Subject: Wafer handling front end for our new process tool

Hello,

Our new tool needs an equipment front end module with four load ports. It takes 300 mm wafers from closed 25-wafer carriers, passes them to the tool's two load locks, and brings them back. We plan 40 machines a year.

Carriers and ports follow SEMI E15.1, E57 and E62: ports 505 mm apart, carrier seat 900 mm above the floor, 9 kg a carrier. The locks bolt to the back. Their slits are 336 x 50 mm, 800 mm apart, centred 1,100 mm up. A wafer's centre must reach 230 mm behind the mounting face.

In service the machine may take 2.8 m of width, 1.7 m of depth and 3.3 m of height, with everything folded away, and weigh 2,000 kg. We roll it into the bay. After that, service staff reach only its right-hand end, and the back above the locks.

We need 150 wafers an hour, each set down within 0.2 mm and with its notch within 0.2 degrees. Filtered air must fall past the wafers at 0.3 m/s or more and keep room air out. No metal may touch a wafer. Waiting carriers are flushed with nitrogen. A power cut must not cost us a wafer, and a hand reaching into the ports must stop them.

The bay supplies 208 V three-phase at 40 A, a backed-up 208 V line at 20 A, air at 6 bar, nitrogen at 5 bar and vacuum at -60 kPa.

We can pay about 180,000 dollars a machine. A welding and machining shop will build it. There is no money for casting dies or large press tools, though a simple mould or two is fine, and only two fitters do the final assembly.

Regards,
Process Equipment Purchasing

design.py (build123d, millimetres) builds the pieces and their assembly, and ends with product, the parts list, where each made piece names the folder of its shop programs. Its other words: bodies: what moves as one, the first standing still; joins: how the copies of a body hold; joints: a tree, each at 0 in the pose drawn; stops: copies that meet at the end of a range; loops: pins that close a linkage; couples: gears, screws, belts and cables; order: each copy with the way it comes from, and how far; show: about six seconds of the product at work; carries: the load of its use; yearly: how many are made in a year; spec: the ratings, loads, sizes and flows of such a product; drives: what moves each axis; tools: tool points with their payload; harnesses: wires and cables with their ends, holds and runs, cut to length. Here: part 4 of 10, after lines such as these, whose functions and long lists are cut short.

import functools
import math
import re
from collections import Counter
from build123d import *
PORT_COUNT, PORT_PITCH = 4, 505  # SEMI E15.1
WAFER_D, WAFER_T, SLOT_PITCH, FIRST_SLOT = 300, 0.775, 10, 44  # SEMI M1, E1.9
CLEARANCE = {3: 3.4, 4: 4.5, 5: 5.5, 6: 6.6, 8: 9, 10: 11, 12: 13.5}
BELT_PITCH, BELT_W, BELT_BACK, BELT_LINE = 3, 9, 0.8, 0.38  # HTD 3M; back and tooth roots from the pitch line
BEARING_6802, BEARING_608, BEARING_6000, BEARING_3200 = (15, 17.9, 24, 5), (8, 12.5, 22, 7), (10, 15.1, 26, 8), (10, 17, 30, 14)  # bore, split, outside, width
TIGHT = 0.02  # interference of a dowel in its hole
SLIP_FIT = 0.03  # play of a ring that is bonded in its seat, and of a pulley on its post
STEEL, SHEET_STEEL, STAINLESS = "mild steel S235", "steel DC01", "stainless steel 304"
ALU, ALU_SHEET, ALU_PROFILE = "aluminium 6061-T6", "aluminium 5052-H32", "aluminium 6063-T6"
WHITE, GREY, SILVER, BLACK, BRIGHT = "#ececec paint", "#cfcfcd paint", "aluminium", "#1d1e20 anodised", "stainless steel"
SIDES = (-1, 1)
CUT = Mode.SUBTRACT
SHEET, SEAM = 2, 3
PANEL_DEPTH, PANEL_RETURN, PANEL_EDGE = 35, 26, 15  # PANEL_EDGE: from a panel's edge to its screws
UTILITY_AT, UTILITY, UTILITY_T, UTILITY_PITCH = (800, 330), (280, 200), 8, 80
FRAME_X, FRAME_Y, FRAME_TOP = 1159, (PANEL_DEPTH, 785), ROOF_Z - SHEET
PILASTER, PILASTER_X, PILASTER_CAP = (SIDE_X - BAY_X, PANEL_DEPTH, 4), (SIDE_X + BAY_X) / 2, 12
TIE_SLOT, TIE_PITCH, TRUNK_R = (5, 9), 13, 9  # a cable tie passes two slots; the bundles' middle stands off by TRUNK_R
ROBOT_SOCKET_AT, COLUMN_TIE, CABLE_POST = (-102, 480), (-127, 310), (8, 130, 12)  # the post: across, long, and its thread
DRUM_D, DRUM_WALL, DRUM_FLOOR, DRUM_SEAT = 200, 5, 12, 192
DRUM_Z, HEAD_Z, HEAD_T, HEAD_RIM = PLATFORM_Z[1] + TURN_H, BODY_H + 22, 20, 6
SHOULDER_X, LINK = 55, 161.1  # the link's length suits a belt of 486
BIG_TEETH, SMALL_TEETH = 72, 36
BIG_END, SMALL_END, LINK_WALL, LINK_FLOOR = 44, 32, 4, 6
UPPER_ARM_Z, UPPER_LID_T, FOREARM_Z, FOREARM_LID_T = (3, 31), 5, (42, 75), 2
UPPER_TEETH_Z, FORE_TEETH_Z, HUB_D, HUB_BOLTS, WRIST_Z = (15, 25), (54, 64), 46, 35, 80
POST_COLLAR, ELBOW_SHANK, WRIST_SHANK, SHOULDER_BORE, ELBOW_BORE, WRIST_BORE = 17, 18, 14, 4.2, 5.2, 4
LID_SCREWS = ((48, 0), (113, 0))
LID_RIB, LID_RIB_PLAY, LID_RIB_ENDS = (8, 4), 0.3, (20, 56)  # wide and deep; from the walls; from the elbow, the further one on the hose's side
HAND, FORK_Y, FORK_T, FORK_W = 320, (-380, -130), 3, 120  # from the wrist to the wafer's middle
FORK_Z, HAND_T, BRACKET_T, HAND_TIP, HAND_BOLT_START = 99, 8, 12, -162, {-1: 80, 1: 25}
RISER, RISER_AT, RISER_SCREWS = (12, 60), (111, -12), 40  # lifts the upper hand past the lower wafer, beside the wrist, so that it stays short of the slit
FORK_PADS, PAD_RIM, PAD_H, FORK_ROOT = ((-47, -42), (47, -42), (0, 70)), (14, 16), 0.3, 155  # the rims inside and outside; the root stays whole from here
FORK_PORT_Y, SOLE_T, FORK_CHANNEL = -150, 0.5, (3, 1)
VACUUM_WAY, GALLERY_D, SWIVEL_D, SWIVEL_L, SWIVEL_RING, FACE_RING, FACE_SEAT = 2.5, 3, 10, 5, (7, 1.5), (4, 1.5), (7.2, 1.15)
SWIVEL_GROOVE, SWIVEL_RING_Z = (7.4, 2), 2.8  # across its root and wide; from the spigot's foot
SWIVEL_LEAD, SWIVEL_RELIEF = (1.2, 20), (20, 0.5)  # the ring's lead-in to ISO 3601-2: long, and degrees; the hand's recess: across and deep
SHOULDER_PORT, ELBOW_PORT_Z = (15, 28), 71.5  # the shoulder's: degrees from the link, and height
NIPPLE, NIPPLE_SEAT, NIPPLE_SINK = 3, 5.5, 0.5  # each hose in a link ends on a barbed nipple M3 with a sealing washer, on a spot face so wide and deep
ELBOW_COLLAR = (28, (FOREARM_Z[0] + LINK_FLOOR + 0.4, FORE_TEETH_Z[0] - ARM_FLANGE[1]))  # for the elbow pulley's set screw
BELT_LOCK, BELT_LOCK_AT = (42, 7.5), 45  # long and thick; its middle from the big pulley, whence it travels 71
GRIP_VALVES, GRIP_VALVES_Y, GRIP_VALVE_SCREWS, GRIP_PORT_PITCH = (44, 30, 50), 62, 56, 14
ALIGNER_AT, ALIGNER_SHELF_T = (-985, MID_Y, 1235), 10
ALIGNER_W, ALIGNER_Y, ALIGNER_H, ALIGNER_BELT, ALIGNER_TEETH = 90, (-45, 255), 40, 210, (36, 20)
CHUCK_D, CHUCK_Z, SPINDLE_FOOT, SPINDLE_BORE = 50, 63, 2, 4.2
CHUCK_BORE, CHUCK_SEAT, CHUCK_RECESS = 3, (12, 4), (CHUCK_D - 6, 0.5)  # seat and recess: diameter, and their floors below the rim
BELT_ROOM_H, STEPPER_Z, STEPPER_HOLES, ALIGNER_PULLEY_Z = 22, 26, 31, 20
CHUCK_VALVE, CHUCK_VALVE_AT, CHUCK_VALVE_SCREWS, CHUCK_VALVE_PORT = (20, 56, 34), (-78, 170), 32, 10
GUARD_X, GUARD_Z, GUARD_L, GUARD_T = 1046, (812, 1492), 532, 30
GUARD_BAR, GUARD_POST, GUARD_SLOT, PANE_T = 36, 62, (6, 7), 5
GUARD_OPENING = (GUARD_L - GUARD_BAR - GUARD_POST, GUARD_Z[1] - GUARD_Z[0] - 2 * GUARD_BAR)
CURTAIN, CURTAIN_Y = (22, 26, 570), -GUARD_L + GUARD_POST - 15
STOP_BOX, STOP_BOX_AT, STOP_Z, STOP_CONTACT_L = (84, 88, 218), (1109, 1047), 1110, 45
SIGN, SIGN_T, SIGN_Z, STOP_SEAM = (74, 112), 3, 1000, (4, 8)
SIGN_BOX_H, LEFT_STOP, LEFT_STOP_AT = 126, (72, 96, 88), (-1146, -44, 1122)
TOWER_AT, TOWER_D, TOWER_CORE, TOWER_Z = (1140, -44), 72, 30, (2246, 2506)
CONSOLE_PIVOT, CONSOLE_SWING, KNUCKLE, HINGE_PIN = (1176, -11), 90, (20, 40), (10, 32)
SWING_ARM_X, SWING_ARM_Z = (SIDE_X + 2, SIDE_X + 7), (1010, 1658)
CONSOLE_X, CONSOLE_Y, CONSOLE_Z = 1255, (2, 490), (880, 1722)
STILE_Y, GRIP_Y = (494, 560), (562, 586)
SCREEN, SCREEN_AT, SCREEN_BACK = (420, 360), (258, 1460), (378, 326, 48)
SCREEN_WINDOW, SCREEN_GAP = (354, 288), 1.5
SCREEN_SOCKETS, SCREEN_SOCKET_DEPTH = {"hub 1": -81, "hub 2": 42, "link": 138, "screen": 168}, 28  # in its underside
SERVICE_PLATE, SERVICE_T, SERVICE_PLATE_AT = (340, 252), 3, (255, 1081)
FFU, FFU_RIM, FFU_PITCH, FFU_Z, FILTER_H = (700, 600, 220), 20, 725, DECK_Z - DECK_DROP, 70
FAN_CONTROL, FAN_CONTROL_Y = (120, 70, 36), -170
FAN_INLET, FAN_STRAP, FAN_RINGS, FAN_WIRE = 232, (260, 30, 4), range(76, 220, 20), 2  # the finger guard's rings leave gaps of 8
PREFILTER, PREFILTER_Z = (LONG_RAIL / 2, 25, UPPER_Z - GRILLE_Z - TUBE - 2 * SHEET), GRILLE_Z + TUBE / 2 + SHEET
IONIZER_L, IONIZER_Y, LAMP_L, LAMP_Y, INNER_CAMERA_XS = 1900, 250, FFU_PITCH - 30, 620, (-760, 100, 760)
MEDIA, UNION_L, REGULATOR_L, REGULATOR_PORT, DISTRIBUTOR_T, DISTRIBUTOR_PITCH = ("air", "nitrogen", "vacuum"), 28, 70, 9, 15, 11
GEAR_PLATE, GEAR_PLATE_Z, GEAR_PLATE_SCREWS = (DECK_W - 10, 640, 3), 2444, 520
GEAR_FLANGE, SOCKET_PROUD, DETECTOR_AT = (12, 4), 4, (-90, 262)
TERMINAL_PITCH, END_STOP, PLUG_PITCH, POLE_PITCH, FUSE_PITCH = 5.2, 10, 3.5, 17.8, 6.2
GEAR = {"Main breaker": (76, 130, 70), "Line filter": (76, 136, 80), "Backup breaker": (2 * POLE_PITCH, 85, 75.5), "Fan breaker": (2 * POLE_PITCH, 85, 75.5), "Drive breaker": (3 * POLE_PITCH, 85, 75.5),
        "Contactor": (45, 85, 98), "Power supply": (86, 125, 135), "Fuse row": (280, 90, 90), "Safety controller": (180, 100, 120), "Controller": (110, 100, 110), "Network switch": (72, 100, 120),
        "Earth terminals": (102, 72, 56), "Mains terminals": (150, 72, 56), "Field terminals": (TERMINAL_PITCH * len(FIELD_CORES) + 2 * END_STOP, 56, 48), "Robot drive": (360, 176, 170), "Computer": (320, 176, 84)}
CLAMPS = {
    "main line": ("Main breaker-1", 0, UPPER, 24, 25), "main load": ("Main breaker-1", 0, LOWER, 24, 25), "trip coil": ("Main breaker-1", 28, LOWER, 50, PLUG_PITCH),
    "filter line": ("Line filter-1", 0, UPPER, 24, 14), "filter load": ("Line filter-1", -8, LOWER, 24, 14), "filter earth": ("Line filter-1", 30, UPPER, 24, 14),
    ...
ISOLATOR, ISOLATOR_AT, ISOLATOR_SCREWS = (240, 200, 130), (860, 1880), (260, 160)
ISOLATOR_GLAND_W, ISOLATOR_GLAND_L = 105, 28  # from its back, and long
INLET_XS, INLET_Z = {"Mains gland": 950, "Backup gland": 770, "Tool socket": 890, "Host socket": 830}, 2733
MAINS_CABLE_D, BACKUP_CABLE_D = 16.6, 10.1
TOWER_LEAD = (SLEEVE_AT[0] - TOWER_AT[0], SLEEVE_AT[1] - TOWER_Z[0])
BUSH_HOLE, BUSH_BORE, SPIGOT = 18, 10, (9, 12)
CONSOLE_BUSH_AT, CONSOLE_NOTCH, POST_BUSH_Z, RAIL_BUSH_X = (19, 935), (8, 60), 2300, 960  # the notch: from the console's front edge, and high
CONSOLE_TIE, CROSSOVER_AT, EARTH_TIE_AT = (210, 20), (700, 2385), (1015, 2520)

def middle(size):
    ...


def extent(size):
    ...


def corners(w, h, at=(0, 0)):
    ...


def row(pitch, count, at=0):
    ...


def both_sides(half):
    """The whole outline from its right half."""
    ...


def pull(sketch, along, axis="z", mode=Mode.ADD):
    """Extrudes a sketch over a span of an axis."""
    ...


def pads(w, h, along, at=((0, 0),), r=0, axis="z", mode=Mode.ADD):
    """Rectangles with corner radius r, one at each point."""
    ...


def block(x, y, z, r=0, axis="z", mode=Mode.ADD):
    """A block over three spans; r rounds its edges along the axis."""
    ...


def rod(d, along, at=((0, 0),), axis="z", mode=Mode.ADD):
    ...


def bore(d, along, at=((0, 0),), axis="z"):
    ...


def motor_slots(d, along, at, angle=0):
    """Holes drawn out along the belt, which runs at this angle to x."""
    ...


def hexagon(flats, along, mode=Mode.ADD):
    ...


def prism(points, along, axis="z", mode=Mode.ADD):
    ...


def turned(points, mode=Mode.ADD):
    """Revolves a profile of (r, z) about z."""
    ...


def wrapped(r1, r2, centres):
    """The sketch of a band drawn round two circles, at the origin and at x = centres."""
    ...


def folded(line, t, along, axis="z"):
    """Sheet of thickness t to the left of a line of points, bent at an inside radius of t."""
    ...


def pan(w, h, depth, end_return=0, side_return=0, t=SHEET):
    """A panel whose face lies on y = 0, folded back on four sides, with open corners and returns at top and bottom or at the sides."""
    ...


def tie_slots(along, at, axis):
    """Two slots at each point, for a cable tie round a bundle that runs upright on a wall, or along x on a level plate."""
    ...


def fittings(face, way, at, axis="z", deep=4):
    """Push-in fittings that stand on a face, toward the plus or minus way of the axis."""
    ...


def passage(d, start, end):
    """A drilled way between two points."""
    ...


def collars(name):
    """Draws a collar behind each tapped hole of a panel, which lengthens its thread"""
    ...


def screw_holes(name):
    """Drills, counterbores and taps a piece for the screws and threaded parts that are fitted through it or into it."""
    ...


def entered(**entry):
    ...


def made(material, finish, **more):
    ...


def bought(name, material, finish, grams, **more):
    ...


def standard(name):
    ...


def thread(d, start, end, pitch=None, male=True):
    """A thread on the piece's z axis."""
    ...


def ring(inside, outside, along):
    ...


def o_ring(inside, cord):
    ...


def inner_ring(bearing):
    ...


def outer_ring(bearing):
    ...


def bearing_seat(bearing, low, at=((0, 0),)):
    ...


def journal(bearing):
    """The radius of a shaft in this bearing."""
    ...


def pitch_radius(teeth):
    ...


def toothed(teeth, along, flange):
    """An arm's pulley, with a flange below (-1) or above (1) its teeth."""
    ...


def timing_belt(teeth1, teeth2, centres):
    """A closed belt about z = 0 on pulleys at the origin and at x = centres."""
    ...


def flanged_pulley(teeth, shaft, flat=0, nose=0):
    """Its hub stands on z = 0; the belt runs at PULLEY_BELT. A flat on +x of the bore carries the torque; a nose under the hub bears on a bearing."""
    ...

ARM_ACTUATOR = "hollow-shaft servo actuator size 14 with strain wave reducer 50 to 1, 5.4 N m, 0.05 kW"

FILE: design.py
@made(ALU, SILVER)
def make_drum():
    with BuildPart() as piece:
        ring(DRUM_D - 2 * DRUM_WALL, DRUM_D, (DRUM_Z + DRUM_FLOOR - HEAD_Z, -HEAD_RIM))
        bore(DRUM_SEAT, (-HEAD_T - 1, -HEAD_RIM))
        screw_holes("Drum")
    return piece.part


@made(ALU, SILVER)
def make_head_plate():
    with BuildPart() as piece:
        rod(DRUM_D, (-HEAD_RIM, 0))
        rod(DRUM_SEAT - 0.2, (-HEAD_T, -HEAD_RIM))
        bore(HUB_D, (-HEAD_T, 0), [(side * SHOULDER_X, 0) for side in SIDES])
        screw_holes("Head plate")
    return piece.part


@made(STAINLESS, BRIGHT, threads=thread(CABLE_POST[0], 0, -CABLE_POST[2]))
def make_cable_post():
    # The cables hang from it on the drum's axis
    with BuildPart() as piece:
        rod(CABLE_POST[0], (-CABLE_POST[2], CABLE_POST[1]))
    return piece.part


@bought(ARM_ACTUATOR, "aluminium and steel", "black paint", 950)
def make_arm_actuator_case():
    with BuildPart() as piece:
        turned([(10, -70), (37, -70), (37, 0), (22.05, 0), (22.05, -11.95), (24.05, -11.95), (24.05, -20.05), (10, -20.05)])
        screw_holes("Arm actuator case")
    return piece.part

@bought(ARM_ACTUATOR, "bearing steel", "bright steel", 210)
def make_arm_actuator_output():
    with BuildPart() as piece:
        turned([(7, -70), (9, -70), (9, -20), (24, -20), (24, -12), (22, -12), (22, 4), (7, 4)])
        screw_holes("Arm actuator output")
    return piece.part


# ---- Arms: each link along x from its inner joint. The vacuum passes shafts and posts, and a sealed swivel at each joint
def link(r1, r2, z):
    pull(wrapped(r1, r2, LINK), z)
    pull(wrapped(r1 - LINK_WALL, r2 - LINK_WALL, LINK), (z[0] + LINK_FLOOR, z[1]), mode=CUT)
    rod(12, z, LID_SCREWS)  # pillars between the belt's runs


@made(ALU, SILVER)
def make_shoulder_pulley():
    # Stands still on the head plate
    with BuildPart() as piece:
        rod(2 * pitch_radius(BIG_TEETH) - 4, (0, UPPER_TEETH_Z[0]))
        toothed(BIG_TEETH, UPPER_TEETH_Z, -1)
        bore(HUB_D, (0, UPPER_TEETH_Z[1]))
        screw_holes("Shoulder pulley")
    return piece.part


@made(ALU, SILVER)
def make_shoulder_shaft():
    with BuildPart() as piece:
        z, r = SHOULDER_PORT[1], HUB_D / 2 - 1
        turned([(SHOULDER_BORE / 2, 4 - HEAD_T), (r, 4 - HEAD_T), (r, UPPER_ARM_Z[1]), (0, UPPER_ARM_Z[1]), (0, z + 0.3 * SHOULDER_BORE), (SHOULDER_BORE / 2, z)])
        screw_holes("Shoulder shaft")
    return piece.part


@made(ALU, SILVER)
def make_upper_arm():
    with BuildPart() as piece:
        link(BIG_END, SMALL_END, UPPER_ARM_Z)
        bore(73, UPPER_ARM_Z)
        bore(ELBOW_SHANK, UPPER_ARM_Z, [(LINK, 0)])
        screw_holes("Upper arm")
    return piece.part


@made(ALU, SILVER)
def make_upper_arm_lid():
    with BuildPart() as piece:
        through = (UPPER_ARM_Z[1], UPPER_ARM_Z[1] + UPPER_LID_T)
        pull(wrapped(BIG_END, SMALL_END, LINK), through)
        bore(HUB_D + 1, through, [(LINK, 0)])
        screw_holes("Upper arm lid")
    return piece.part


def swivel_spigot(foot, bore_d, floor):
    """The profile of a post's end, with the groove for its ring, and on down its bore."""
    r, root, (low, high) = SWIVEL_D / 2 - 0.1, SWIVEL_GROOVE[0] / 2, row(SWIVEL_GROOVE[1], 2, foot + SWIVEL_RING_Z)
    return [(r, foot), (r, low), (root, low), (root, high), (r, high), (r, foot + SWIVEL_L), (bore_d / 2, foot + SWIVEL_L), (bore_d / 2, floor), (0, floor - 0.3 * bore_d)]


def swivel_bore(mouth, top):
    """The bore over a post's spigot, with a lead-in for the ring."""
    r, (length, angle) = SWIVEL_D / 2, SWIVEL_LEAD
    turned([(0, mouth), (r + length * math.tan(math.radians(angle)), mouth), (r, mouth + length), (r, top), (0, top)], CUT)


def post_port(floor):
    """The height of the side hole in a post that stands on this link's floor."""
    return floor + LINK_FLOOR + NIPPLE


@made(STAINLESS, BRIGHT)
def make_elbow_post():
    # Pressed into the upper arm from below; the forearm's standing pulley sits on its top
    with BuildPart() as piece:
        low, floor, top, r, collar = UPPER_ARM_Z[0], UPPER_ARM_Z[0] + LINK_FLOOR, FORE_TEETH_Z[1], journal(BEARING_6802), POST_COLLAR / 2
        seat = ELBOW_SHANK / 2 + TIGHT
        turned([(0, low - 4), (14, low - 4), (14, low), (seat, low), (seat, floor - 0.8), (collar, floor), (collar, UPPER_TEETH_Z[0]), (r, UPPER_TEETH_Z[0]), (r, top),
                *swivel_spigot(top, ELBOW_BORE, post_port(low) - 1.5)])
        screw_holes("Elbow post")
    return piece.part


def hub(teeth, teeth_z, top):
    """A pulley on two bearings, with a collar for the next link's screws."""
    low, flange = teeth_z[0], top - 7
    toothed(teeth, teeth_z, 1)
    rod(29, (low, top))
    rod(HUB_D, (flange, top))
    bore(21, (low, top))
    for z in (low, top - BEARING_6802[3]):
        bearing_seat(BEARING_6802, z)


@made(ALU, SILVER)
def make_elbow_hub():
    with BuildPart() as piece:
        hub(SMALL_TEETH, UPPER_TEETH_Z, FOREARM_Z[0])
        screw_holes("Elbow hub")
    return piece.part


@made(ALU, SILVER)
def make_forearm():
    with BuildPart() as piece:
        link(SMALL_END, BIG_END, FOREARM_Z)
        bore(21, FOREARM_Z)
        bore(WRIST_SHANK, FOREARM_Z, [(LINK, 0)])
        screw_holes("Forearm")
    return piece.part


@made(ALU, SILVER)
def make_elbow_pulley():
    # With its set screw loose it trims the fork's heading, or lifts off to free the forearm's screws
    with BuildPart() as piece:
        toothed(SMALL_TEETH, FORE_TEETH_Z, -1)
        rod(17.8, (FOREARM_Z[0], FORE_TEETH_Z[0]))
        rod(*ELBOW_COLLAR)
        bore(BEARING_6802[0] + SLIP_FIT, (FOREARM_Z[0], FORE_TEETH_Z[1]))
        screw_holes("Elbow pulley")
    return piece.part


@made(STAINLESS, BRIGHT)
def make_wrist_post():
    with BuildPart() as piece:
        low, floor, r, shank, collar = FOREARM_Z[0], FOREARM_Z[0] + LINK_FLOOR, journal(BEARING_6802), WRIST_SHANK / 2 + TIGHT, POST_COLLAR / 2
        turned([(0, low), (shank - 0.3, low), (shank, low + 0.8), (shank, floor), (collar, floor), (collar, FORE_TEETH_Z[0]), (r, FORE_TEETH_Z[0]), (r, WRIST_Z),
                *swivel_spigot(WRIST_Z, WRIST_BORE, post_port(low) - 1.5)])
        screw_holes("Wrist post")
    return piece.part


@made(ALU, SILVER)
def make_wrist_hub():
    with BuildPart() as piece:
        hub(BIG_TEETH, FORE_TEETH_Z, WRIST_Z)
        screw_holes("Wrist hub")
    return piece.part


@made(ALU, SILVER)
def make_forearm_lid():
    # Its boss turns on the elbow post's spigot. A rib stiffens it, and places it between the forearm's walls
    with BuildPart() as piece:
        through, boss = (FOREARM_Z[1], FOREARM_Z[1] + FOREARM_LID_T), (FORE_TEETH_Z[1] + 0.5, FOREARM_Z[1])
        rib, inset = (FOREARM_Z[1] - LID_RIB[1], FOREARM_Z[1]), LINK_WALL + LID_RIB_PLAY
        pull(wrapped(SMALL_END, BIG_END, LINK), through)
        pull(wrapped(SMALL_END - inset, BIG_END - inset, LINK), rib)
        pull(wrapped(SMALL_END - inset - LID_RIB[0], BIG_END - inset - LID_RIB[0], LINK), rib, mode=CUT)
        for side, end in zip(SIDES, LID_RIB_ENDS):
            block((-SMALL_END, end), (0, side * BIG_END), rib, mode=CUT)
        rod(2 * SWIVEL_D, boss)
        swivel_bore(boss[0], boss[1] - 1)
        bore(HUB_D + 1, through, [(LINK, 0)])
        screw_holes("Forearm lid")
    return piece.part


@entered(bought="ORING 7x1.5", material="rubber FKM", finish="black rubber")
def make_swivel_ring():
    with BuildPart() as piece:
        o_ring(*SWIVEL_RING)
    return piece.part


@entered(bought="ORING 4x1.5", material="rubber FKM", finish="black rubber")
def make_face_ring():
    with BuildPart() as piece:
        o_ring(*FACE_RING)
    return piece.part


@bought("timing belt round-tooth 3 mm, 9 wide, steel cord, 486 long with its ends in a turnbuckle lock, take-up 4", "rubber PU", "black rubber", 22)
def make_arm_belt():
    # The belt only swings to and fro, so its lock stays on one straight run. It is drawn up to 60 N
    with BuildPart() as piece:
        r, (length, t) = pitch_radius(BIG_TEETH), BELT_LOCK
        timing_belt(BIG_TEETH, SMALL_TEETH, LINK)
        with Locations(Rot(Z=-math.degrees(math.asin((r - pitch_radius(SMALL_TEETH)) / LINK))) * Pos(BELT_LOCK_AT, r - 1.25)):
            with GridLocations(length - 14, 0, 2, 1):
                Box(14, t, BELT_W + 1)
            Cylinder(t / 2 - 0.5, length - 14, rotation=(0, 90, 0))
    return piece.part


@standard("BEARING 6802")
def make_arm_inner_ring():
    with BuildPart() as piece:
        inner_ring(BEARING_6802)
    return piece.part


@standard("BEARING 6802")
def make_arm_outer_ring():
    with BuildPart() as piece:
        outer_ring(BEARING_6802)
    return piece.part


def gallery(start, end, z, lead):
    """The mouth and the end of a way that is drilled through two points from lead before the first, and then plugged."""
    way = (Vector(end) - Vector(start)).normalized()
    return tuple(Vector(*start, z) - way * lead), (*end, z)


PALM_Z = FORK_Z + SLOT_PITCH + FORK_T
GALLERIES = {"Lower hand": gallery((0, 0), (SHOULDER_X, FORK_PORT_Y), FORK_Z - HAND_T / 2, HUB_D / 2),
             "Hand bracket": gallery((0, 0), RISER_AT, WRIST_Z + 6.5, HUB_D / 2),
             "Upper hand": gallery(RISER_AT, (-SHOULDER_X, FORK_PORT_Y), PALM_Z + HAND_T / 2, 22)}


def wrist_socket(top):
    """Turns on the wrist post's spigot, clear of the bearing's inner ring."""
    bore(SWIVEL_RELIEF[0], (WRIST_Z, WRIST_Z + SWIVEL_RELIEF[1]))
    swivel_bore(WRIST_Z + SWIVEL_RELIEF[1], top)


def sealed_port(at, face, floor):
    """A way from a face down or up to a gallery, in the seat of a ring."""
    bore(FACE_SEAT[0], (face, face + math.copysign(FACE_SEAT[1], floor - face)), [at])
    bore(VACUUM_WAY, (face, floor + math.copysign(GALLERY_D / 2 + 0.5, floor - face)), [at])


@made(ALU, SILVER)
def make_lower_hand():
    # About its wrist; the fork points to -y
    with BuildPart() as piece:
        x, r, (mouth, end) = SHOULDER_X, HUB_D / 2, GALLERIES["Lower hand"]
        prism([(-r, r, r - 1), (-r, -r, 20), (x - 30, FORK_Y[1] + 10, 20), (x - 30, HAND_TIP, 4), (x + 30, HAND_TIP, 4), (x + 30, -90, 30), (r, r, r - 1)], (FORK_Z - HAND_T, FORK_Z))
        rod(HUB_D - 2, (WRIST_Z, FORK_Z - HAND_T))
        wrist_socket(end[2] + 2)
        passage(GALLERY_D, mouth, end)
        sealed_port(end[:2], FORK_Z, end[2])
        screw_holes("Lower hand")
    return piece.part


@made(ALU, SILVER)
def make_hand_bracket():
    # Reaches round the lower wafer
    with BuildPart() as piece:
        r, out, (near, far), (mouth, end) = HUB_D / 2, RISER_AT[0] + RISER[0] / 2, row(RISER[1], 2, RISER_AT[1]), GALLERIES["Hand bracket"]
        prism([(-r, r, r - 1), (-r, -r, r - 1), (r, -r, 20), (out - 27, near, 10), (out, near), (out, far), (r, r, 20)], (WRIST_Z, WRIST_Z + BRACKET_T))
        pads(*RISER, (WRIST_Z, PALM_Z), [RISER_AT])
        wrist_socket(end[2] + 3)
        passage(GALLERY_D, mouth, end)
        sealed_port(RISER_AT, PALM_Z, end[2])
        screw_holes("Hand bracket")
    return piece.part


@made(ALU, SILVER)
def make_upper_hand():
    with BuildPart() as piece:
        x, out, (near, far), (mouth, end) = -SHOULDER_X, RISER_AT[0] + RISER[0] / 2, row(RISER[1], 2, RISER_AT[1]), GALLERIES["Upper hand"]
        across = (Vector(mouth) - Vector(end)).normalized().rotate(Axis.Z, 90)  # the gallery's mouth lies in a square face
        heel, toe = (Vector(mouth) + across * reach for reach in ((far - mouth[1]) / across.Y, -12))
        prism([(heel.X, far), (out - 32, far, 30), (x - 30, -100, 20), (x - 30, HAND_TIP, 4), (x + 30, HAND_TIP, 4), (out - 27, near, 30), (out + 2, near, 6), (toe.X, toe.Y, 6)], (PALM_Z, PALM_Z + HAND_T))
        passage(GALLERY_D, mouth, end)
        bore(VACUUM_WAY, (PALM_Z, end[2]), [RISER_AT])
        sealed_port(end[:2], PALM_Z, end[2])
        screw_holes("Upper hand")
    return piece.part


FORK_PORT = (0, FORK_PORT_Y + HAND)
CERAMIC, FORK_FINISH = "ceramic Al2O3", "white ceramic"


def fork_blade(along):
    """About the wafer's middle."""
    tip, root, w = FORK_Y[0] + HAND, FORK_Y[1] + HAND, FORK_W / 2
    prism(both_sides([(34, 45, 30), (34, tip, 8), (w, tip, 8), (w, 80, 40), (30, 140, 40), (30, root, 3)]), along)


def fork():
    """The wafer lies only on the raised rims of three vacuum pads, which channels in the underside feed."""
    (x, tine), (_, heel), half = FORK_PADS[1], FORK_PADS[2], FORK_CHANNEL[0] / 2
    fork_blade((SOLE_T, FORK_T))
    channel = [(x - half, heel - half, 20), (x - half, tine - half, 1.4), (x + half, tine - half, 1.4), (x + half, heel + half, 23), (half, heel + half, 3), (half, FORK_PORT[1] + half, 1.4)]
    prism(both_sides(channel), (SOLE_T, SOLE_T + FORK_CHANNEL[1]), mode=CUT)
    block(FORK_W + 2, (-FORK_ROOT, FORK_ROOT), (FORK_T - PAD_H, FORK_T), mode=CUT)
    rod(PAD_RIM[1], (FORK_T - PAD_H, FORK_T), FORK_PADS)
    bore(PAD_RIM[0], (FORK_T - PAD_H, FORK_T), FORK_PADS)
    bore(2, (SOLE_T, FORK_T), FORK_PADS)


@made(CERAMIC, FORK_FINISH)
def make_lower_fork():
    with BuildPart() as piece:
        fork()
        screw_holes("Lower fork")
    return piece.part


@made(CERAMIC, FORK_FINISH)
def make_upper_fork():
    # Takes its vacuum from above
    with BuildPart() as piece:
        fork()
        bore(VACUUM_WAY, (SOLE_T, FORK_T), [FORK_PORT])
        screw_holes("Upper fork")
    return piece.part


@made(CERAMIC, FORK_FINISH)
def make_lower_sole():
    # Bonded on, it closes the fork's channels but for their port
    with BuildPart() as piece:
        fork_blade((0, SOLE_T))
        bore(VACUUM_WAY, (0, SOLE_T), [FORK_PORT])
        screw_holes("Lower sole")
    return piece.part


@made(CERAMIC, FORK_FINISH)
def make_upper_sole():
    with BuildPart() as piece:
        fork_blade((0, SOLE_T))
        screw_holes("Upper sole")
    return piece.part


@bought("two vacuum valves with pressure switches on a base, latching, 24 V 0.8 W", "aluminium", "grey plastic", 140)
def make_grip_valves():
    # They keep their state, and the wafers, when the power fails
    with BuildPart() as piece:
        block(GRIP_VALVE_SCREWS + 10, GRIP_VALVES[1], (0, 4), r=3)
        block(*GRIP_VALVES[:2], (0, GRIP_VALVES[2]), r=2)
        fittings(GRIP_VALVES[2], 1, [(x, 0) for x in row(GRIP_PORT_PITCH, 3)])
        screw_holes("Grip valves")
    return piece.part


@bought("silicon wafer 300 x 0.775", "crystal silicon", "#55607a polished", 128, prop=True)
def make_wafer():
    with BuildPart() as piece:
        rod(WAFER_D, (0, WAFER_T))
        prism([(0, WAFER_D / 2 - 1), (2, WAFER_D / 2 + 1), (-2, WAFER_D / 2 + 1)], (0, WAFER_T), mode=CUT)
    return piece.part


# ---- Aligner, about its axis
STEPPER = "NEMA stepper motor 17, 42 x 40, shaft 5, 0.42 N m, with encoder and built-in drive, 24 V"
STEPPER_SCREWS = corners(STEPPER_HOLES, STEPPER_HOLES, (0, ALIGNER_BELT))[::3]


@made(ALU, SILVER)
def make_aligner_shelf():
    with BuildPart() as piece:
        block((-FRAME_X - ALIGNER_AT[0], ALIGNER_W / 2 + 5), (ALIGNER_Y[0] - 5, ALIGNER_Y[1] + 5), (-ALIGNER_SHELF_T, 0), r=6)
        bore(20, (-ALIGNER_SHELF_T, 0))  # the chuck's vacuum line
        screw_holes("Aligner shelf")
    return piece.part


@made(ALU, BLACK)
def make_aligner_body():
    with BuildPart() as piece:
        block(ALIGNER_W, ALIGNER_Y, (0, ALIGNER_H), r=12)
        block(ALIGNER_W - 34, (ALIGNER_Y[0] + 14, ALIGNER_Y[1] - 14), (0, BELT_ROOM_H), 10, mode=CUT)
        pads(48, 50, (STEPPER_Z, ALIGNER_H), [(0, ALIGNER_BELT)], 5.5, mode=CUT)
        motor_slots(22.2, (0, ALIGNER_H), [(0, ALIGNER_BELT)], 90)
        motor_slots(CLEARANCE[3], (0, ALIGNER_H), STEPPER_SCREWS, 90)
        bore(21, (0, ALIGNER_H))
        for z in (BELT_ROOM_H, ALIGNER_H - BEARING_6802[3]):
            bearing_seat(BEARING_6802, z)
        screw_holes("Aligner body")
    return piece.part


@made(STAINLESS, BRIGHT)
def make_aligner_spindle():
    with BuildPart() as piece:
        r, way, seat = journal(BEARING_6802), SPINDLE_BORE / 2, CHUCK_SEAT[0] / 2 + 2 * TIGHT
        turned([(way, SPINDLE_FOOT), (r, SPINDLE_FOOT), (r, ALIGNER_H), (8.75, ALIGNER_H), (8.75, CHUCK_Z - 14), (seat, CHUCK_Z - 14), (seat, CHUCK_Z - 5.5), (seat - 0.4, CHUCK_Z - 4.5), (way, CHUCK_Z - 4.5)])
        screw_holes("Aligner spindle")
    return piece.part


ROTARY_UNION = "rotary union M5 for vacuum, on ball bearings, with flange and push-in socket for 4 tube"


@bought(ROTARY_UNION, STAINLESS, BRIGHT, 8, threads=thread(5, 0, -5))
def make_union_rotor():
    with BuildPart() as piece:
        turned([(1.25, -5), (2.5, -5), (2.5, 0), (5, 0), (5, 4), (3, 4), (3, 14), (5, 14), (5, 18), (1.25, 18)])
    return piece.part


@bought(ROTARY_UNION, "brass", "nickel", 24)
def make_union_case():
    with BuildPart() as piece:
        flange = SPINDLE_FOOT + ALIGNER_SHELF_T
        turned([(3.05, 5), (8, 5), (8, 22), (0, 22), (0, 18.05), (5.05, 18.05), (5.05, 13.95), (3.05, 13.95)])
        block((6, 24), 10, (flange, flange + 3), r=2)
        fittings(22, 1, [(0, 0)])
        screw_holes("Union case")
    return piece.part


@made("PEEK ESD", "black plastic")
def make_aligner_chuck():
    # The wafer lies on its rim
    with BuildPart() as piece:
        turned([(CHUCK_BORE / 2, -14), (12, -14), (12, -8), (CHUCK_D / 2, -5), (CHUCK_D / 2, 0), (CHUCK_BORE / 2, 0)])
        bore(CHUCK_SEAT[0], (-14, -CHUCK_SEAT[1]))
        bore(CHUCK_RECESS[0], (-CHUCK_RECESS[1], 0))
    return piece.part


@bought("timing pulley HTD 3M, 36 teeth, 9 mm belt, short hub, bore 15", "aluminium 6061", SILVER, 32)
def make_spindle_pulley():
    with BuildPart() as piece:
        flanged_pulley(ALIGNER_TEETH[0], BEARING_6802[0])
        screw_holes("Spindle pulley")
    return piece.part


@bought("timing pulley HTD 3M, 20 teeth, 9 mm belt, short hub, bore 5", "aluminium 6061", SILVER, 12)
def make_stepper_pulley():
    with BuildPart() as piece:
        flanged_pulley(ALIGNER_TEETH[1], 5)
        screw_holes("Stepper pulley")
    return piece.part


@bought("timing belt round-tooth 3 mm, 9 wide, endless, 504 long", "rubber", "black rubber", 10)
def make_aligner_belt():
    with BuildPart() as piece:
        timing_belt(*ALIGNER_TEETH, ALIGNER_BELT)
    return piece.part


@bought(STEPPER, "aluminium and steel", "black paint", 290)
def make_stepper_case():
    with BuildPart() as piece:
        block(42.3, 42.3, (-40, 0), r=5)
        rod(22, (0, 2))
        rod(36, (-55, -40))
        bore(5.1, (-35, 2))
        bore(24.2, (-30.05, -9.95))
        screw_holes("Stepper case")
    return piece.part


@bought(STEPPER, "steel", "steel", 50)
def make_stepper_shaft():
    with BuildPart() as piece:
        rod(5, (-35, 24))
        rod(24, (-30, -10))
    return piece.part


@bought("laser line sensor for edge and notch, 28 wide, 24 V", "aluminium", "black paint", 260)
def make_notch_sensor():
    with BuildPart() as piece:
        prism([(-16, 0), (32, 0), (32, 54), (-16, 54), (-16, 40), (14, 40), (14, 12), (-16, 12)], 30, "x")
        block(56, (0, 24), (0, 5), r=3)
        screw_holes("Notch sensor")
    return piece.part


@bought("vacuum valve 3/2 with pressure switch, latching, 24 V 0.8 W, for 4 tube", "aluminium", "grey plastic", 70)
def make_chuck_valve():
    with BuildPart() as piece:
        w, length, h = CHUCK_VALVE
        block(CHUCK_VALVE_SCREWS + 10, 16, (0, 4), r=3)
        block(w, length, (0, h), r=2)
        for side in SIDES:
            fittings(side * length / 2, side, [(0, CHUCK_VALVE_PORT)], "y")
        screw_holes("Chuck valve")
    return piece.part


# ---- Guards: slotted extrusions, each about its middle
def guard_profile(depth, length, axis="z"):
    """The slot toward +v takes the pane."""
    w, deep = GUARD_SLOT
    pads(GUARD_T, depth, length, r=3, axis=axis)
    pads(w, 2 * deep, length, [(0, side * depth / 2) for side in SIDES], 0.5, axis, CUT)
    pads(4, 5, length, [(side * GUARD_T / 2, 0) for side in SIDES], 0.5, axis, CUT)
    pads(5, depth - 16, length, [(side * 8, 0) for side in SIDES], 1, axis, CUT)


@made(ALU_PROFILE, "#e2e2e2 anodised aluminium")
def make_guard_stile():
    with BuildPart() as piece:
        guard_profile(GUARD_BAR, extent(GUARD_Z) - 2 * GUARD_BAR)
        screw_holes("Guard stile")
    return piece.part


@made(ALU_PROFILE, "#e2e2e2 anodised aluminium")
def make_guard_rail():
    with BuildPart() as piece:
        guard_profile(GUARD_BAR, GUARD_L - GUARD_POST, "y")
        screw_holes("Guard rail")
    return piece.part


@made(ALU_PROFILE, "#e2e2e2 anodised aluminium")
def make_guard_post():
    with BuildPart() as piece:
        guard_profile(GUARD_POST, extent(GUARD_Z) - 6)
        screw_holes("Guard post")
    return piece.part


@bought("end cap 30 x 62 for the extrusion", "PA6", "#e2e2e2 plastic", 6)
def make_guard_cap():
    with BuildPart() as piece:
        block(GUARD_T, GUARD_POST, (0, 3), r=3)
        pads(5 + 3 * TIGHT, GUARD_POST - 16, (-6, 0), [(side * 8, 0) for side in SIDES], 1)
    return piece.part


@made("PC ESD", "clear")
def make_guard_pane():
    with BuildPart() as piece:
        block(PANE_T, GUARD_OPENING[0] + 2 * GUARD_SLOT[1] - 1, GUARD_OPENING[1] + 2 * GUARD_SLOT[1] - 0.1, 2, "x")
    return piece.part


def curtain_bar():
    """Its back is z = 0."""
    block(CURTAIN[2], CURTAIN[1], (0, CURTAIN[0]), 3, "x")
    block(CURTAIN[2] + 50, CURTAIN[1], (0, 6), r=3)
    pads(22, CURTAIN[1] + 6, (0, CURTAIN[0] + 4), [(x, 0) for x in row(CURTAIN[2] / 2 - 11, 3)], 2)  # brackets


@bought("light curtain sender, 30 mm resolution, 570 high, type 4, 24 V", "aluminium", "#55534e paint", 560)
def make_curtain_sender():
    with BuildPart() as piece:
        curtain_bar()
        screw_holes("Curtain sender")
    return piece.part


@bought("light curtain receiver, 30 mm resolution, 570 high, type 4, 24 V", "aluminium", "#55534e paint", 560)
def make_curtain_receiver():
    with BuildPart() as piece:
        curtain_bar()
        screw_holes("Curtain receiver")
    return piece.part


# ---- On the pilasters: each with its back on z = 0 and y up
def cable_spigot(length, at=(0, 0)):
    """The unit's own bush, which leads its cable through the wall behind it."""
    rod(SPIGOT[1], (-length - PILASTER[2], 0), [at])
    bore(SPIGOT[0], (-length - PILASTER[2], 6), [at])


def button_box(w, depth, h):
    block(w, h, (0, depth), r=4)
    block(w - 6, h - 6, (3, depth - 3), r=2, mode=CUT)


STOP_BUTTON = "emergency stop station, shrouded mushroom switch 40, twist release, 2 NC, 24 V, with its lead"


@bought(STOP_BUTTON, "aluminium", WHITE, 650)
def make_stop_box():
    with BuildPart() as piece:
        button_box(*STOP_BOX)
        bore(22, (10, STOP_BOX[1]), [(0, STOP_Z - STOP_BOX_AT[1])])
        with BuildSketch() as seam:  # between its base and its hood
            Rectangle(STOP_BOX[0], STOP_BOX[2])
            RectangleRounded(STOP_BOX[0] - 2, STOP_BOX[2] - 2, 3, mode=CUT)
        pull(seam.sketch, STOP_SEAM, mode=CUT)
        for side in SIDES:  # the heads of the hood's screws
            rod(8, (side * STOP_BOX[0] / 2, side * (STOP_BOX[0] / 2 + 2)), [(30, STOP_SEAM[1] + 8)], "x")
        cable_spigot(0, (0, STOP_Z - STOP_BOX_AT[1]))
        screw_holes("Stop box")
    return piece.part


@bought("button enclosure 84 x 126 x 88", "aluminium", GREY, 420)
def make_sign_box():
    with BuildPart() as piece:
        button_box(*STOP_BOX[:2], SIGN_BOX_H)
        screw_holes("Sign box")
    return piece.part


@bought(STOP_BUTTON, "aluminium", GREY, 320)
def make_left_stop_box():
    with BuildPart() as piece:
        button_box(*LEFT_STOP)
        bore(22, (10, LEFT_STOP[1]))
        cable_spigot(-LEFT_STOP_AT[1])
        screw_holes("Left stop box")
    return piece.part


@made(SHEET_STEEL, GREY)
def make_stop_bracket():
    # About the back of the box that it carries
    with BuildPart() as piece:
        x, wall = -LEFT_STOP[0] / 2 - SHEET, -LEFT_STOP_AT[1]
        folded([(70, wall), (x, wall), (x, -22)], SHEET, (-52, 160))
        block((x, x + SHEET), (8 - LEFT_STOP[1], -22), (-52, 36))
        screw_holes("Stop bracket")
    return piece.part


@made("acrylic", "#b02428 plastic")
def make_stop_sign():
    with BuildPart() as piece:
        block(*SIGN, (0, SIGN_T), r=2)
    return piece.part


@bought(STOP_BUTTON, "PA6", "#d8c020 plastic", 60)
def make_stop_body():
    with BuildPart() as piece:
        block(64, 68, (0, 14), r=8)
        rod(22, (-STOP_CONTACT_L, 0))
    return piece.part


@bought(STOP_BUTTON, "PA6", "black plastic", 25)
def make_stop_shroud():
    with BuildPart() as piece:
        ring(48, 74, (14, 44))
        with PolarLocations(37, 6):
            Cylinder(6, 100, mode=CUT)
    return piece.part


@bought(STOP_BUTTON, "PA6", "#c0202a plastic", 15)
def make_stop_mushroom():
    with BuildPart() as piece:
        turned([(0, 14), (11, 14), (11, 34), (21, 34), (21, 50, 5), (7, 50), (5, 48), (0, 48)])
    return piece.part


TOWER = "light tower 72 mm, three colours, smoked, with buzzer, LED lamp 24 V"


@bought(TOWER, "PC", "black plastic", 380)
def make_tower_lens():
    # Upright about its axis, with its wall bracket
    with BuildPart() as piece:
        rod(TOWER_D, (40, 200))
        block(36, (0, -TOWER_AT[1]), (44, 196))
        block(68, (-TOWER_AT[1] - 10, -TOWER_AT[1]), (12, 196), 10, "y")
        bore(TOWER_CORE, (40, 200))
        rod(SPIGOT[1], (-TOWER_AT[1], PILASTER[2] - TOWER_AT[1]), [TOWER_LEAD], "y")
        screw_holes("Tower lens")
    return piece.part


@bought(TOWER, "aluminium", SILVER, 170)
def make_tower_body():
    # Foot and head, and the lamps' column between them
    with BuildPart() as piece:
        r, foot, core = TOWER_D / 2, TOWER_D / 2 - 2.5, TOWER_CORE / 2
        turned([(0, 0), (foot - 8, 0, 4), (foot - 6, 18), (foot, 20), (foot, 40), (core, 40), (core, 200),
                (r, 200), (r, 218), (r - 2, 219), (r - 1, 238, 6), (14, 242), (14, extent(TOWER_Z), 5), (0, extent(TOWER_Z))])
    return piece.part


@bought("fire alarm sounder and beacon, 24 V", "ABS", "#8e1418 plastic", 380)
def make_fire_alarm():
    with BuildPart() as piece:
        block(132, 130, (0, 10), r=4)
        block(106, (-12, 28), (10, 68), 4, "y")
        block(86, (-34, -12), (10, 34), 4, "y")
        rod(10, (10, 13), [(0, 48)])
        cable_spigot(0)
        screw_holes("Fire alarm")
    return piece.part


@bought("network camera 56, power over Ethernet 3 W, stud M12 x 0.75", "aluminium", "black paint", 110, threads=thread(12, 0, -8, 0.75))
def make_camera():
    with BuildPart() as piece:
        turned([(0, -8), (6, -8), (6, 0), (28, 0), (28, 8, 2), (19, 10), (19, 18), (23, 19), (23, 36, 3), (12, 36), (10, 33), (0, 33)])
    return piece.part


# ---- Console: hinge and arm about the pivot, the rest about the middle of their faces


@made(STEEL, "#606060 paint")
def make_hinge_bar():
    # Its front stops the swing arm
    with BuildPart() as piece:
        r, wall, z = KNUCKLE[0] / 2, -CONSOLE_PIVOT[1], extent(SWING_ARM_Z) - 2 * KNUCKLE[1] - 0.1
        prism([(-12, wall), (-12, -wall), (-6, -wall), (-3, -r), (r, -r, r - 0.1), (r, wall)], z)
        for side in SIDES:
            bore(HINGE_PIN[0] - TIGHT, (side * z / 2, side * (z / 2 - HINGE_PIN[1])))
        screw_holes("Hinge bar")
    return piece.part


@made(STEEL, "#606060 paint")
def make_hinge_knuckle():
    with BuildPart() as piece:
        r, arm = KNUCKLE[0] / 2, SWING_ARM_X[0] - CONSOLE_PIVOT[0]
        prism([(-r, -r, r - 0.1), (arm, -r), (arm, 4), (4, r), (-r, r, r - 0.1)], KNUCKLE[1])
        bore(HINGE_PIN[0] + 0.1, KNUCKLE[1])
        screw_holes("Hinge knuckle")
    return piece.part


@bought("thrust screw M6 x 5 with a brass pad, thread-locked", STAINLESS, BRIGHT, 0.8, threads=thread(6, 0, -4))
def make_friction_screw():
    # Its pad presses on the hinge's pin, so that the console stays where it is swung
    with BuildPart() as piece:
        rod(6, (-4, 0))
        rod(4, ((HINGE_PIN[0] - KNUCKLE[0]) / 2 - TIGHT, -4))
        hexagon(3, (-2, 0), CUT)
    return piece.part


@standard("ISO2338 10x70")
def make_hinge_pin():
    with BuildPart() as piece:
        rod(10, (0, 70))
    return piece.part


@made(STEEL, "#606060 paint")
def make_swing_arm():
    with BuildPart() as piece:
        x, end = tuple(x - CONSOLE_PIVOT[0] for x in SWING_ARM_X), GRIP_Y[1] - CONSOLE_PIVOT[1]
        block(x, (-KNUCKLE[0] / 2, end), extent(SWING_ARM_Z), 3, "x")
        block(x, (110, 420), extent(SWING_ARM_Z) - 200, 30, "x", CUT)
        screw_holes("Swing arm")
    return piece.part


@made(STAINLESS, BRIGHT)
def make_console_case():
    with BuildPart() as piece:
        pan(extent(CONSOLE_Y), extent(CONSOLE_Z), CONSOLE_X - SWING_ARM_X[1], side_return=PANEL_RETURN)
        for (w, h), (y, z) in ((SCREEN, SCREEN_AT), (SERVICE_PLATE, SERVICE_PLATE_AT)):
            pads(w - 40, h - 24, (0, SHEET), [(y - middle(CONSOLE_Y), z - middle(CONSOLE_Z))], 3, "y", CUT)
        edge, back = CONSOLE_NOTCH[0] - extent(CONSOLE_Y) / 2, CONSOLE_X - SWING_ARM_X[1]
        pads(2 * PANEL_RETURN, CONSOLE_NOTCH[1], (back - SHEET, back), [(edge + PANEL_RETURN, CONSOLE_BUSH_AT[1] - middle(CONSOLE_Z))], 5, "y", CUT)  # passes the cables
        tie_slots((-extent(CONSOLE_Z) / 2, SHEET - extent(CONSOLE_Z) / 2), [(CONSOLE_TIE[0] - middle(CONSOLE_Y), CONSOLE_TIE[1])], "z")
        collars("Console case")
        screw_holes("Console case")
    return piece.part


@made(STAINLESS, BRIGHT)
def make_console_stile():
    with BuildPart() as piece:
        pan(extent(STILE_Y), extent(CONSOLE_Z), CONSOLE_X - SWING_ARM_X[1])
        screw_holes("Console stile")
    return piece.part


@made(ALU_PROFILE, "#c4c4c4 anodised aluminium")
def make_console_grip():
    with BuildPart() as piece:
        w, depth = GRIP_Y[1] - STILE_Y[1], CONSOLE_X - SWING_ARM_X[1]
        block(w, (0, depth), extent(CONSOLE_Z), r=2)
        block(9, (-5, 8), extent(CONSOLE_Z), r=1, mode=CUT)
        screw_holes("Console grip")
    return piece.part


TOUCH_SCREEN = "touch screen display 19 inch, 420 x 360, 24 V 25 W, one-cable link and USB hub"


@bought(TOUCH_SCREEN, "aluminium", "black paint", 3800)
def make_screen_case():
    with BuildPart() as piece:
        block(*SCREEN, (0, 9), r=4)
        block(*SCREEN_BACK[:2], (-SCREEN_BACK[2], 0), r=3)
        pads(16, 14, (0, -SCREEN_BACK[1] / 2 - SOCKET_PROUD), [(u, -SCREEN_SOCKET_DEPTH) for u in SCREEN_SOCKETS.values()], axis="y")
        block(*SCREEN_WINDOW, (5, 9), mode=CUT)
        screw_holes("Screen case")
    return piece.part


@bought(TOUCH_SCREEN, "glass", "#656a70 paint", 700)
def make_screen_glass():
    # Bedded on tape, clear of the bezel all round
    with BuildPart() as piece:
        block(*(size - 2 * SCREEN_GAP for size in SCREEN_WINDOW), (5, 8))
    return piece.part


@made(SHEET_STEEL, "#f2f2f2 paint")
def make_service_plate():
    with BuildPart() as piece:
        block(*SERVICE_PLATE, (0, SERVICE_T), r=3)
        screw_holes("Service plate")
    return piece.part

@bought("USB panel socket, M12 x 0.75", "brass", "nickel", 12, threads=thread(12, 0, -12, 0.75))
def make_service_socket():
    with BuildPart() as piece:
        rod(12, (-12, 0))
        block(20, 16, (0, 3), r=2)
        block(13, 6, (1, 3), mode=CUT)
    return piece.part


@bought("push switch, M8 x 0.75, 24 V", "brass", "nickel", 8, threads=thread(8, 0, -12, 0.75))
def make_service_switch():
    with BuildPart() as piece:
        rod(8, (-12, 12))
        hexagon(12, (0, 3))
    return piece.part


# ---- Air system
FAN_FILTER_UNIT = "fan filter unit with EC motor, RS-485 speed control and inlet guard, 700 x 600, U15, 750 m3/h, 208 V 255 W"


@bought(FAN_FILTER_UNIT, "aluminium frame, glass fibre paper", "white", 6000)
def make_main_filter():
    with BuildPart() as piece:
        block(FFU[0], FFU[1], (0, FILTER_H))
        block(FFU[0] - 2 * FFU_RIM, FFU[1] - 2 * FFU_RIM, (0, 5), mode=CUT)
        screw_holes("Main filter")
    return piece.part


@bought(FAN_FILTER_UNIT, "galvanised steel sheet", "zinc steel", 10500)
def make_fan_box():
    with BuildPart() as piece:
        block(FFU[0], FFU[1], (FILTER_H, FFU[2]))
        block(FFU[0] - 2, FFU[1] - 2, (FILTER_H, FFU[2] - 1), mode=CUT)
        bore(FAN_INLET, (FILTER_H, FFU[2]))
        block(*FAN_STRAP[:2], (FFU[2] - FAN_STRAP[2], FFU[2]))
        block(2 * FAN_WIRE, FAN_STRAP[0], (FFU[2] - FAN_STRAP[2], FFU[2]))
        with BuildSketch() as guard:
            for d in reversed(FAN_RINGS):
                Circle(d / 2 + FAN_WIRE)
                Circle(d / 2, mode=CUT)
        pull(guard.sketch, (FFU[2] - FAN_WIRE, FFU[2]))
        rod(60, (FFU[2] - 100, FFU[2]))  # the motor's stator
        rod(70, (FFU[2] - 90, FFU[2] - 70))
        pads(*FAN_CONTROL[:2], (FFU[2], FFU[2] + FAN_CONTROL[2]), [(0, FAN_CONTROL_Y)], 4)  # speed control, with sockets for supply and bus at each end
    return piece.part


@bought(FAN_FILTER_UNIT, "aluminium", "black", 2380)
def make_fan_wheel():
    with BuildPart() as piece:
        low, high = FFU[2] - 110, FFU[2] - 14
        rod(310, (low, low + 2))
        rod(92, (low, low + 55))
        with Locations((0, 0, (low + high) / 2)), PolarLocations(128, 7):
            Box(62, 2, high - low, rotation=(0, 0, 55))
        ring(224, 310, (high - 2, high))
        bore(60.1, (low + 9, high))
        bore(70.2, (FFU[2] - 90.05, FFU[2] - 69.95))
    return piece.part


@bought("panel prefilter G4, 1039 x 292 x 25", "polyester in an aluminium frame", "#202020 felt", 900)
def make_prefilter():
    with BuildPart() as piece:
        block(PREFILTER[0], PREFILTER[1] - 0.4, (0, PREFILTER[2] - 0.6), 2.2, "x")
    return piece.part


@bought("ionizer bar 1900 long, pulsed, 24 V 8 W", "ABS", "light grey plastic", 1900)
def make_ionizer():
    with BuildPart() as piece:
        block(IONIZER_L, 30, (3, 60), 5, "x")
        pads(30, 70, (0, 3), [(x, 0) for x in row(FFU_PITCH, 2)])
        rod(10, (60, 70), [(x, 0) for x in row(120, 16)])
        screw_holes("Ionizer")
    return piece.part


@bought("LED bar lamp 700 long, 24 V 12 W", "aluminium", "white plastic", 450)
def make_lamp():
    with BuildPart() as piece:
        block(LAMP_L, 30, (0, 22), 5, "x")
        block(FFU_PITCH + 20, 20, (0, 3))
        screw_holes("Lamp")
    return piece.part


@bought("optical smoke detector 24 V, stud M12 x 0.75", "ABS", "white plastic", 120, threads=thread(12, 0, -8, 0.75))
def make_smoke_detector():
    with BuildPart() as piece:
        turned([(0, -8), (6, -8), (6, 0), (50, 0), (50, 20), (30, 42), (0, 42)])
    return piece.part


@made(STEEL, WHITE)
def make_utility_panel():
    with BuildPart() as piece:
        block(*UTILITY, (0, UTILITY_T), r=4)
        screw_holes("Utility panel")
    return piece.part


@bought("bulkhead push-in union for 8 tube, M16 x 1", STAINLESS, BRIGHT, 35, threads=thread(16, 0, -UNION_L, 1))
def make_utility_union():
    with BuildPart() as piece:
        rod(16, (-UNION_L, 12))
        hexagon(19, (0, 6))
        bore(5, (-UNION_L, 12))
        bore(8, (-4, 12))
    return piece.part


@bought("differential pressure sensor 25 Pa, RS-485, 24 V, hollow stud M12 x 1", "aluminium", "grey plastic", 80, threads=thread(12, 0, -10, 1))
def make_pressure_sensor():
    # Feels the room outside through its stud; the controller holds the overpressure by the fans' speed
    with BuildPart() as piece:
        rod(12, (-10, 0))
        hexagon(32, (0, 40))
        bore(3, (-10, 10))
    return piece.part


@bought("panel regulator with filter, gauge and pressure switch, M36 x 1.5, one each for air, vacuum and nitrogen", "aluminium", "grey plastic", 380, threads=thread(36, 0, -10, 1.5))
def make_regulator():
    with BuildPart() as piece:
        turned([(0, -REGULATOR_L), (17, -REGULATOR_L), (17, -10), (18, -10), (18, 0), (28, 0), (28, 8), (18, 8), (17, 44), (0, 44)])
        bore(5, (-REGULATOR_L, 12 - REGULATOR_L), [(0, REGULATOR_PORT)])  # push-in inlet for 8 tube
        screw_holes("Regulator")
    return piece.part


def distributor_outlets(ways):
    return [(x, 14 + DISTRIBUTOR_PITCH * k) for k in range(ways // 2) for x in row(DISTRIBUTOR_PITCH, 2)]


def distributor(ways):
    """A hollow screw, and a body that swivels on it."""
    top = distributor_outlets(ways)[-1][1] + 6
    rod(10, (-7, 0))
    hexagon(13, (0, top + 4))
    block(2 * DISTRIBUTOR_PITCH, DISTRIBUTOR_T, (8, top), r=1)
    fittings(-DISTRIBUTOR_T / 2, -1, distributor_outlets(ways), "y", DISTRIBUTOR_T / 2 + 1)
    bore(6, (-7, 10))
    bore(DISTRIBUTOR_PITCH, (10, top - 2))


@bought("swivel distributor M10 x 1, four push-in ways for 4 tube", STAINLESS, BRIGHT, 55, threads=thread(10, 0, -7, 1))
def make_port_distributor():
    with BuildPart() as piece:
        distributor(PORT_COUNT)
    return piece.part


@bought("swivel distributor M10 x 1, six push-in ways for 4 tube", STAINLESS, BRIGHT, 75, threads=thread(10, 0, -7, 1))
def make_vacuum_distributor():
    with BuildPart() as piece:
        distributor(PORT_COUNT + 2)
    return piece.part


def cable_gland(d, cable):
    rod(d, (-UTILITY_T, d))
    hexagon(d + 4, (0, 0.6 * d))
    bore(cable, (-UTILITY_T, d))


@bought("enclosed isolator switch, six poles, 63 A, 690 V, red handle for three padlocks, with four glands, IP65", "steel", "grey paint", 2900)
def make_isolator():
    # Cuts both supplies ahead of the electrical bay, within reach from the floor
    with BuildPart() as piece:
        w, h, deep = ISOLATOR
        block(ISOLATOR_SCREWS[0] + 20, h, (0, 6), r=6)
        block(w, h, (0, deep), r=10)
        rod(34, h + 2 * ISOLATOR_GLAND_L, [(ISOLATOR_AT[0] - INLET_XS[gland], ISOLATOR_GLAND_W) for gland in ("Mains gland", "Backup gland")], "y")
        rod(84, (deep, deep + 12))
        block(16, 72, (deep + 12, deep + 36), r=6)
        screw_holes("Isolator")
    return piece.part


@bought("compression gland M32 x 1.5, clamps 14 to 21 mm, IP68", "brass", "nickel", 90, threads=thread(32, 0, -UTILITY_T, 1.5))
def make_mains_gland():
    with BuildPart() as piece:
        cable_gland(32, MAINS_CABLE_D)
    return piece.part


@bought("compression gland M20 x 1.5, clamps 7 to 13 mm, IP68", "brass", "nickel", 35, threads=thread(20, 0, -UTILITY_T, 1.5))
def make_backup_gland():
    with BuildPart() as piece:
        cable_gland(20, BACKUP_CABLE_D)
    return piece.part


@bought("panel socket M23, 12 contacts, with its lead, M20 x 1.5", "brass", "nickel", 60, threads=thread(20, 0, -12, 1.5))
def make_tool_socket():
    with BuildPart() as piece:
        rod(20, (-12, 0))
        hexagon(27, (0, 5))
        ring(18, 23, (5, 22))
    return piece.part


@bought("panel socket RJ45, with its lead, M20 x 1.5", "brass", "nickel", 40, threads=thread(20, 0, -12, 1.5))
def make_host_socket():
    with BuildPart() as piece:
        rod(20, (-12, 16))
        hexagon(24, (0, 5))
        block(12, 8, (3, 16), mode=CUT)
    return piece.part


# ---- Electrics: each with its back on z = 0
def sockets(name):
    """A collar for each of its plugs, which lie along z."""
    for copy, u, side, w, plug in CLAMPS.values():
        if piece_of(copy) == name and isinstance(plug, str):
            face, long = side * GEAR[name][1] / 2, {"RJ45": 15, "D-sub 9": 31}.get(plug) or 5.08 * int(plug.split()[-1])
            pads(15, long, (face, face + side * SOCKET_PROUD), [(u, w)], axis="y")


def din_device(name, nose=45):
    """Its sprung clips snap over the flanges of a rail 35 x 7.5 along x, to IEC 60715."""
    w, h, depth = GEAR[name]
    prism(both_sides([(h / 2, 2), (h / 2, 0.75 * depth), (nose / 2, 0.75 * depth), (nose / 2, depth)]), w, "x")
    prism(both_sides([(18, 2), (16.8, 5.5), (16.8, 6.5), (17.5, 6.5), (17.5, 7.5)]), w, "x", CUT)
    sockets(name)


def din_breaker(name):
    w, _, depth = GEAR[name]
    din_device(name)
    block(w - 4, (4, 12), (depth, depth + 9), r=1)


def din_row(name, pitch):
    """Slices side by side, between two end stops."""
    w, h, depth = GEAR[name]
    din_device(name, h / 2)
    pads(0.6, h, (depth - 2, depth), [(u, 0) for u in row(pitch, round((w - 2 * END_STOP) / pitch) + 1)], mode=CUT)


def flanged_case(name):
    w, h, depth = GEAR[name]
    block(w, h, (0, depth), r=2)
    block(w, h + 2 * GEAR_FLANGE[0], (0, GEAR_FLANGE[1]), r=2)
    sockets(name)
    screw_holes(name)


@made("galvanised steel DX51D", "zinc steel")
def make_gear_plate():
    with BuildPart() as piece:
        block(GEAR_PLATE[0], GEAR_PLATE[1], (-GEAR_PLATE[2], 0), r=5)
        for x, z in (CROSSOVER_AT, EARTH_TIE_AT):
            pads(*TIE_SLOT, (-GEAR_PLATE[2], 0), [(u, z - GEAR_PLATE_Z) for u in row(TIE_PITCH, 2, -x)], TIE_SLOT[0] / 2 - 0.1, mode=CUT)
        screw_holes("Gear plate")
    return piece.part
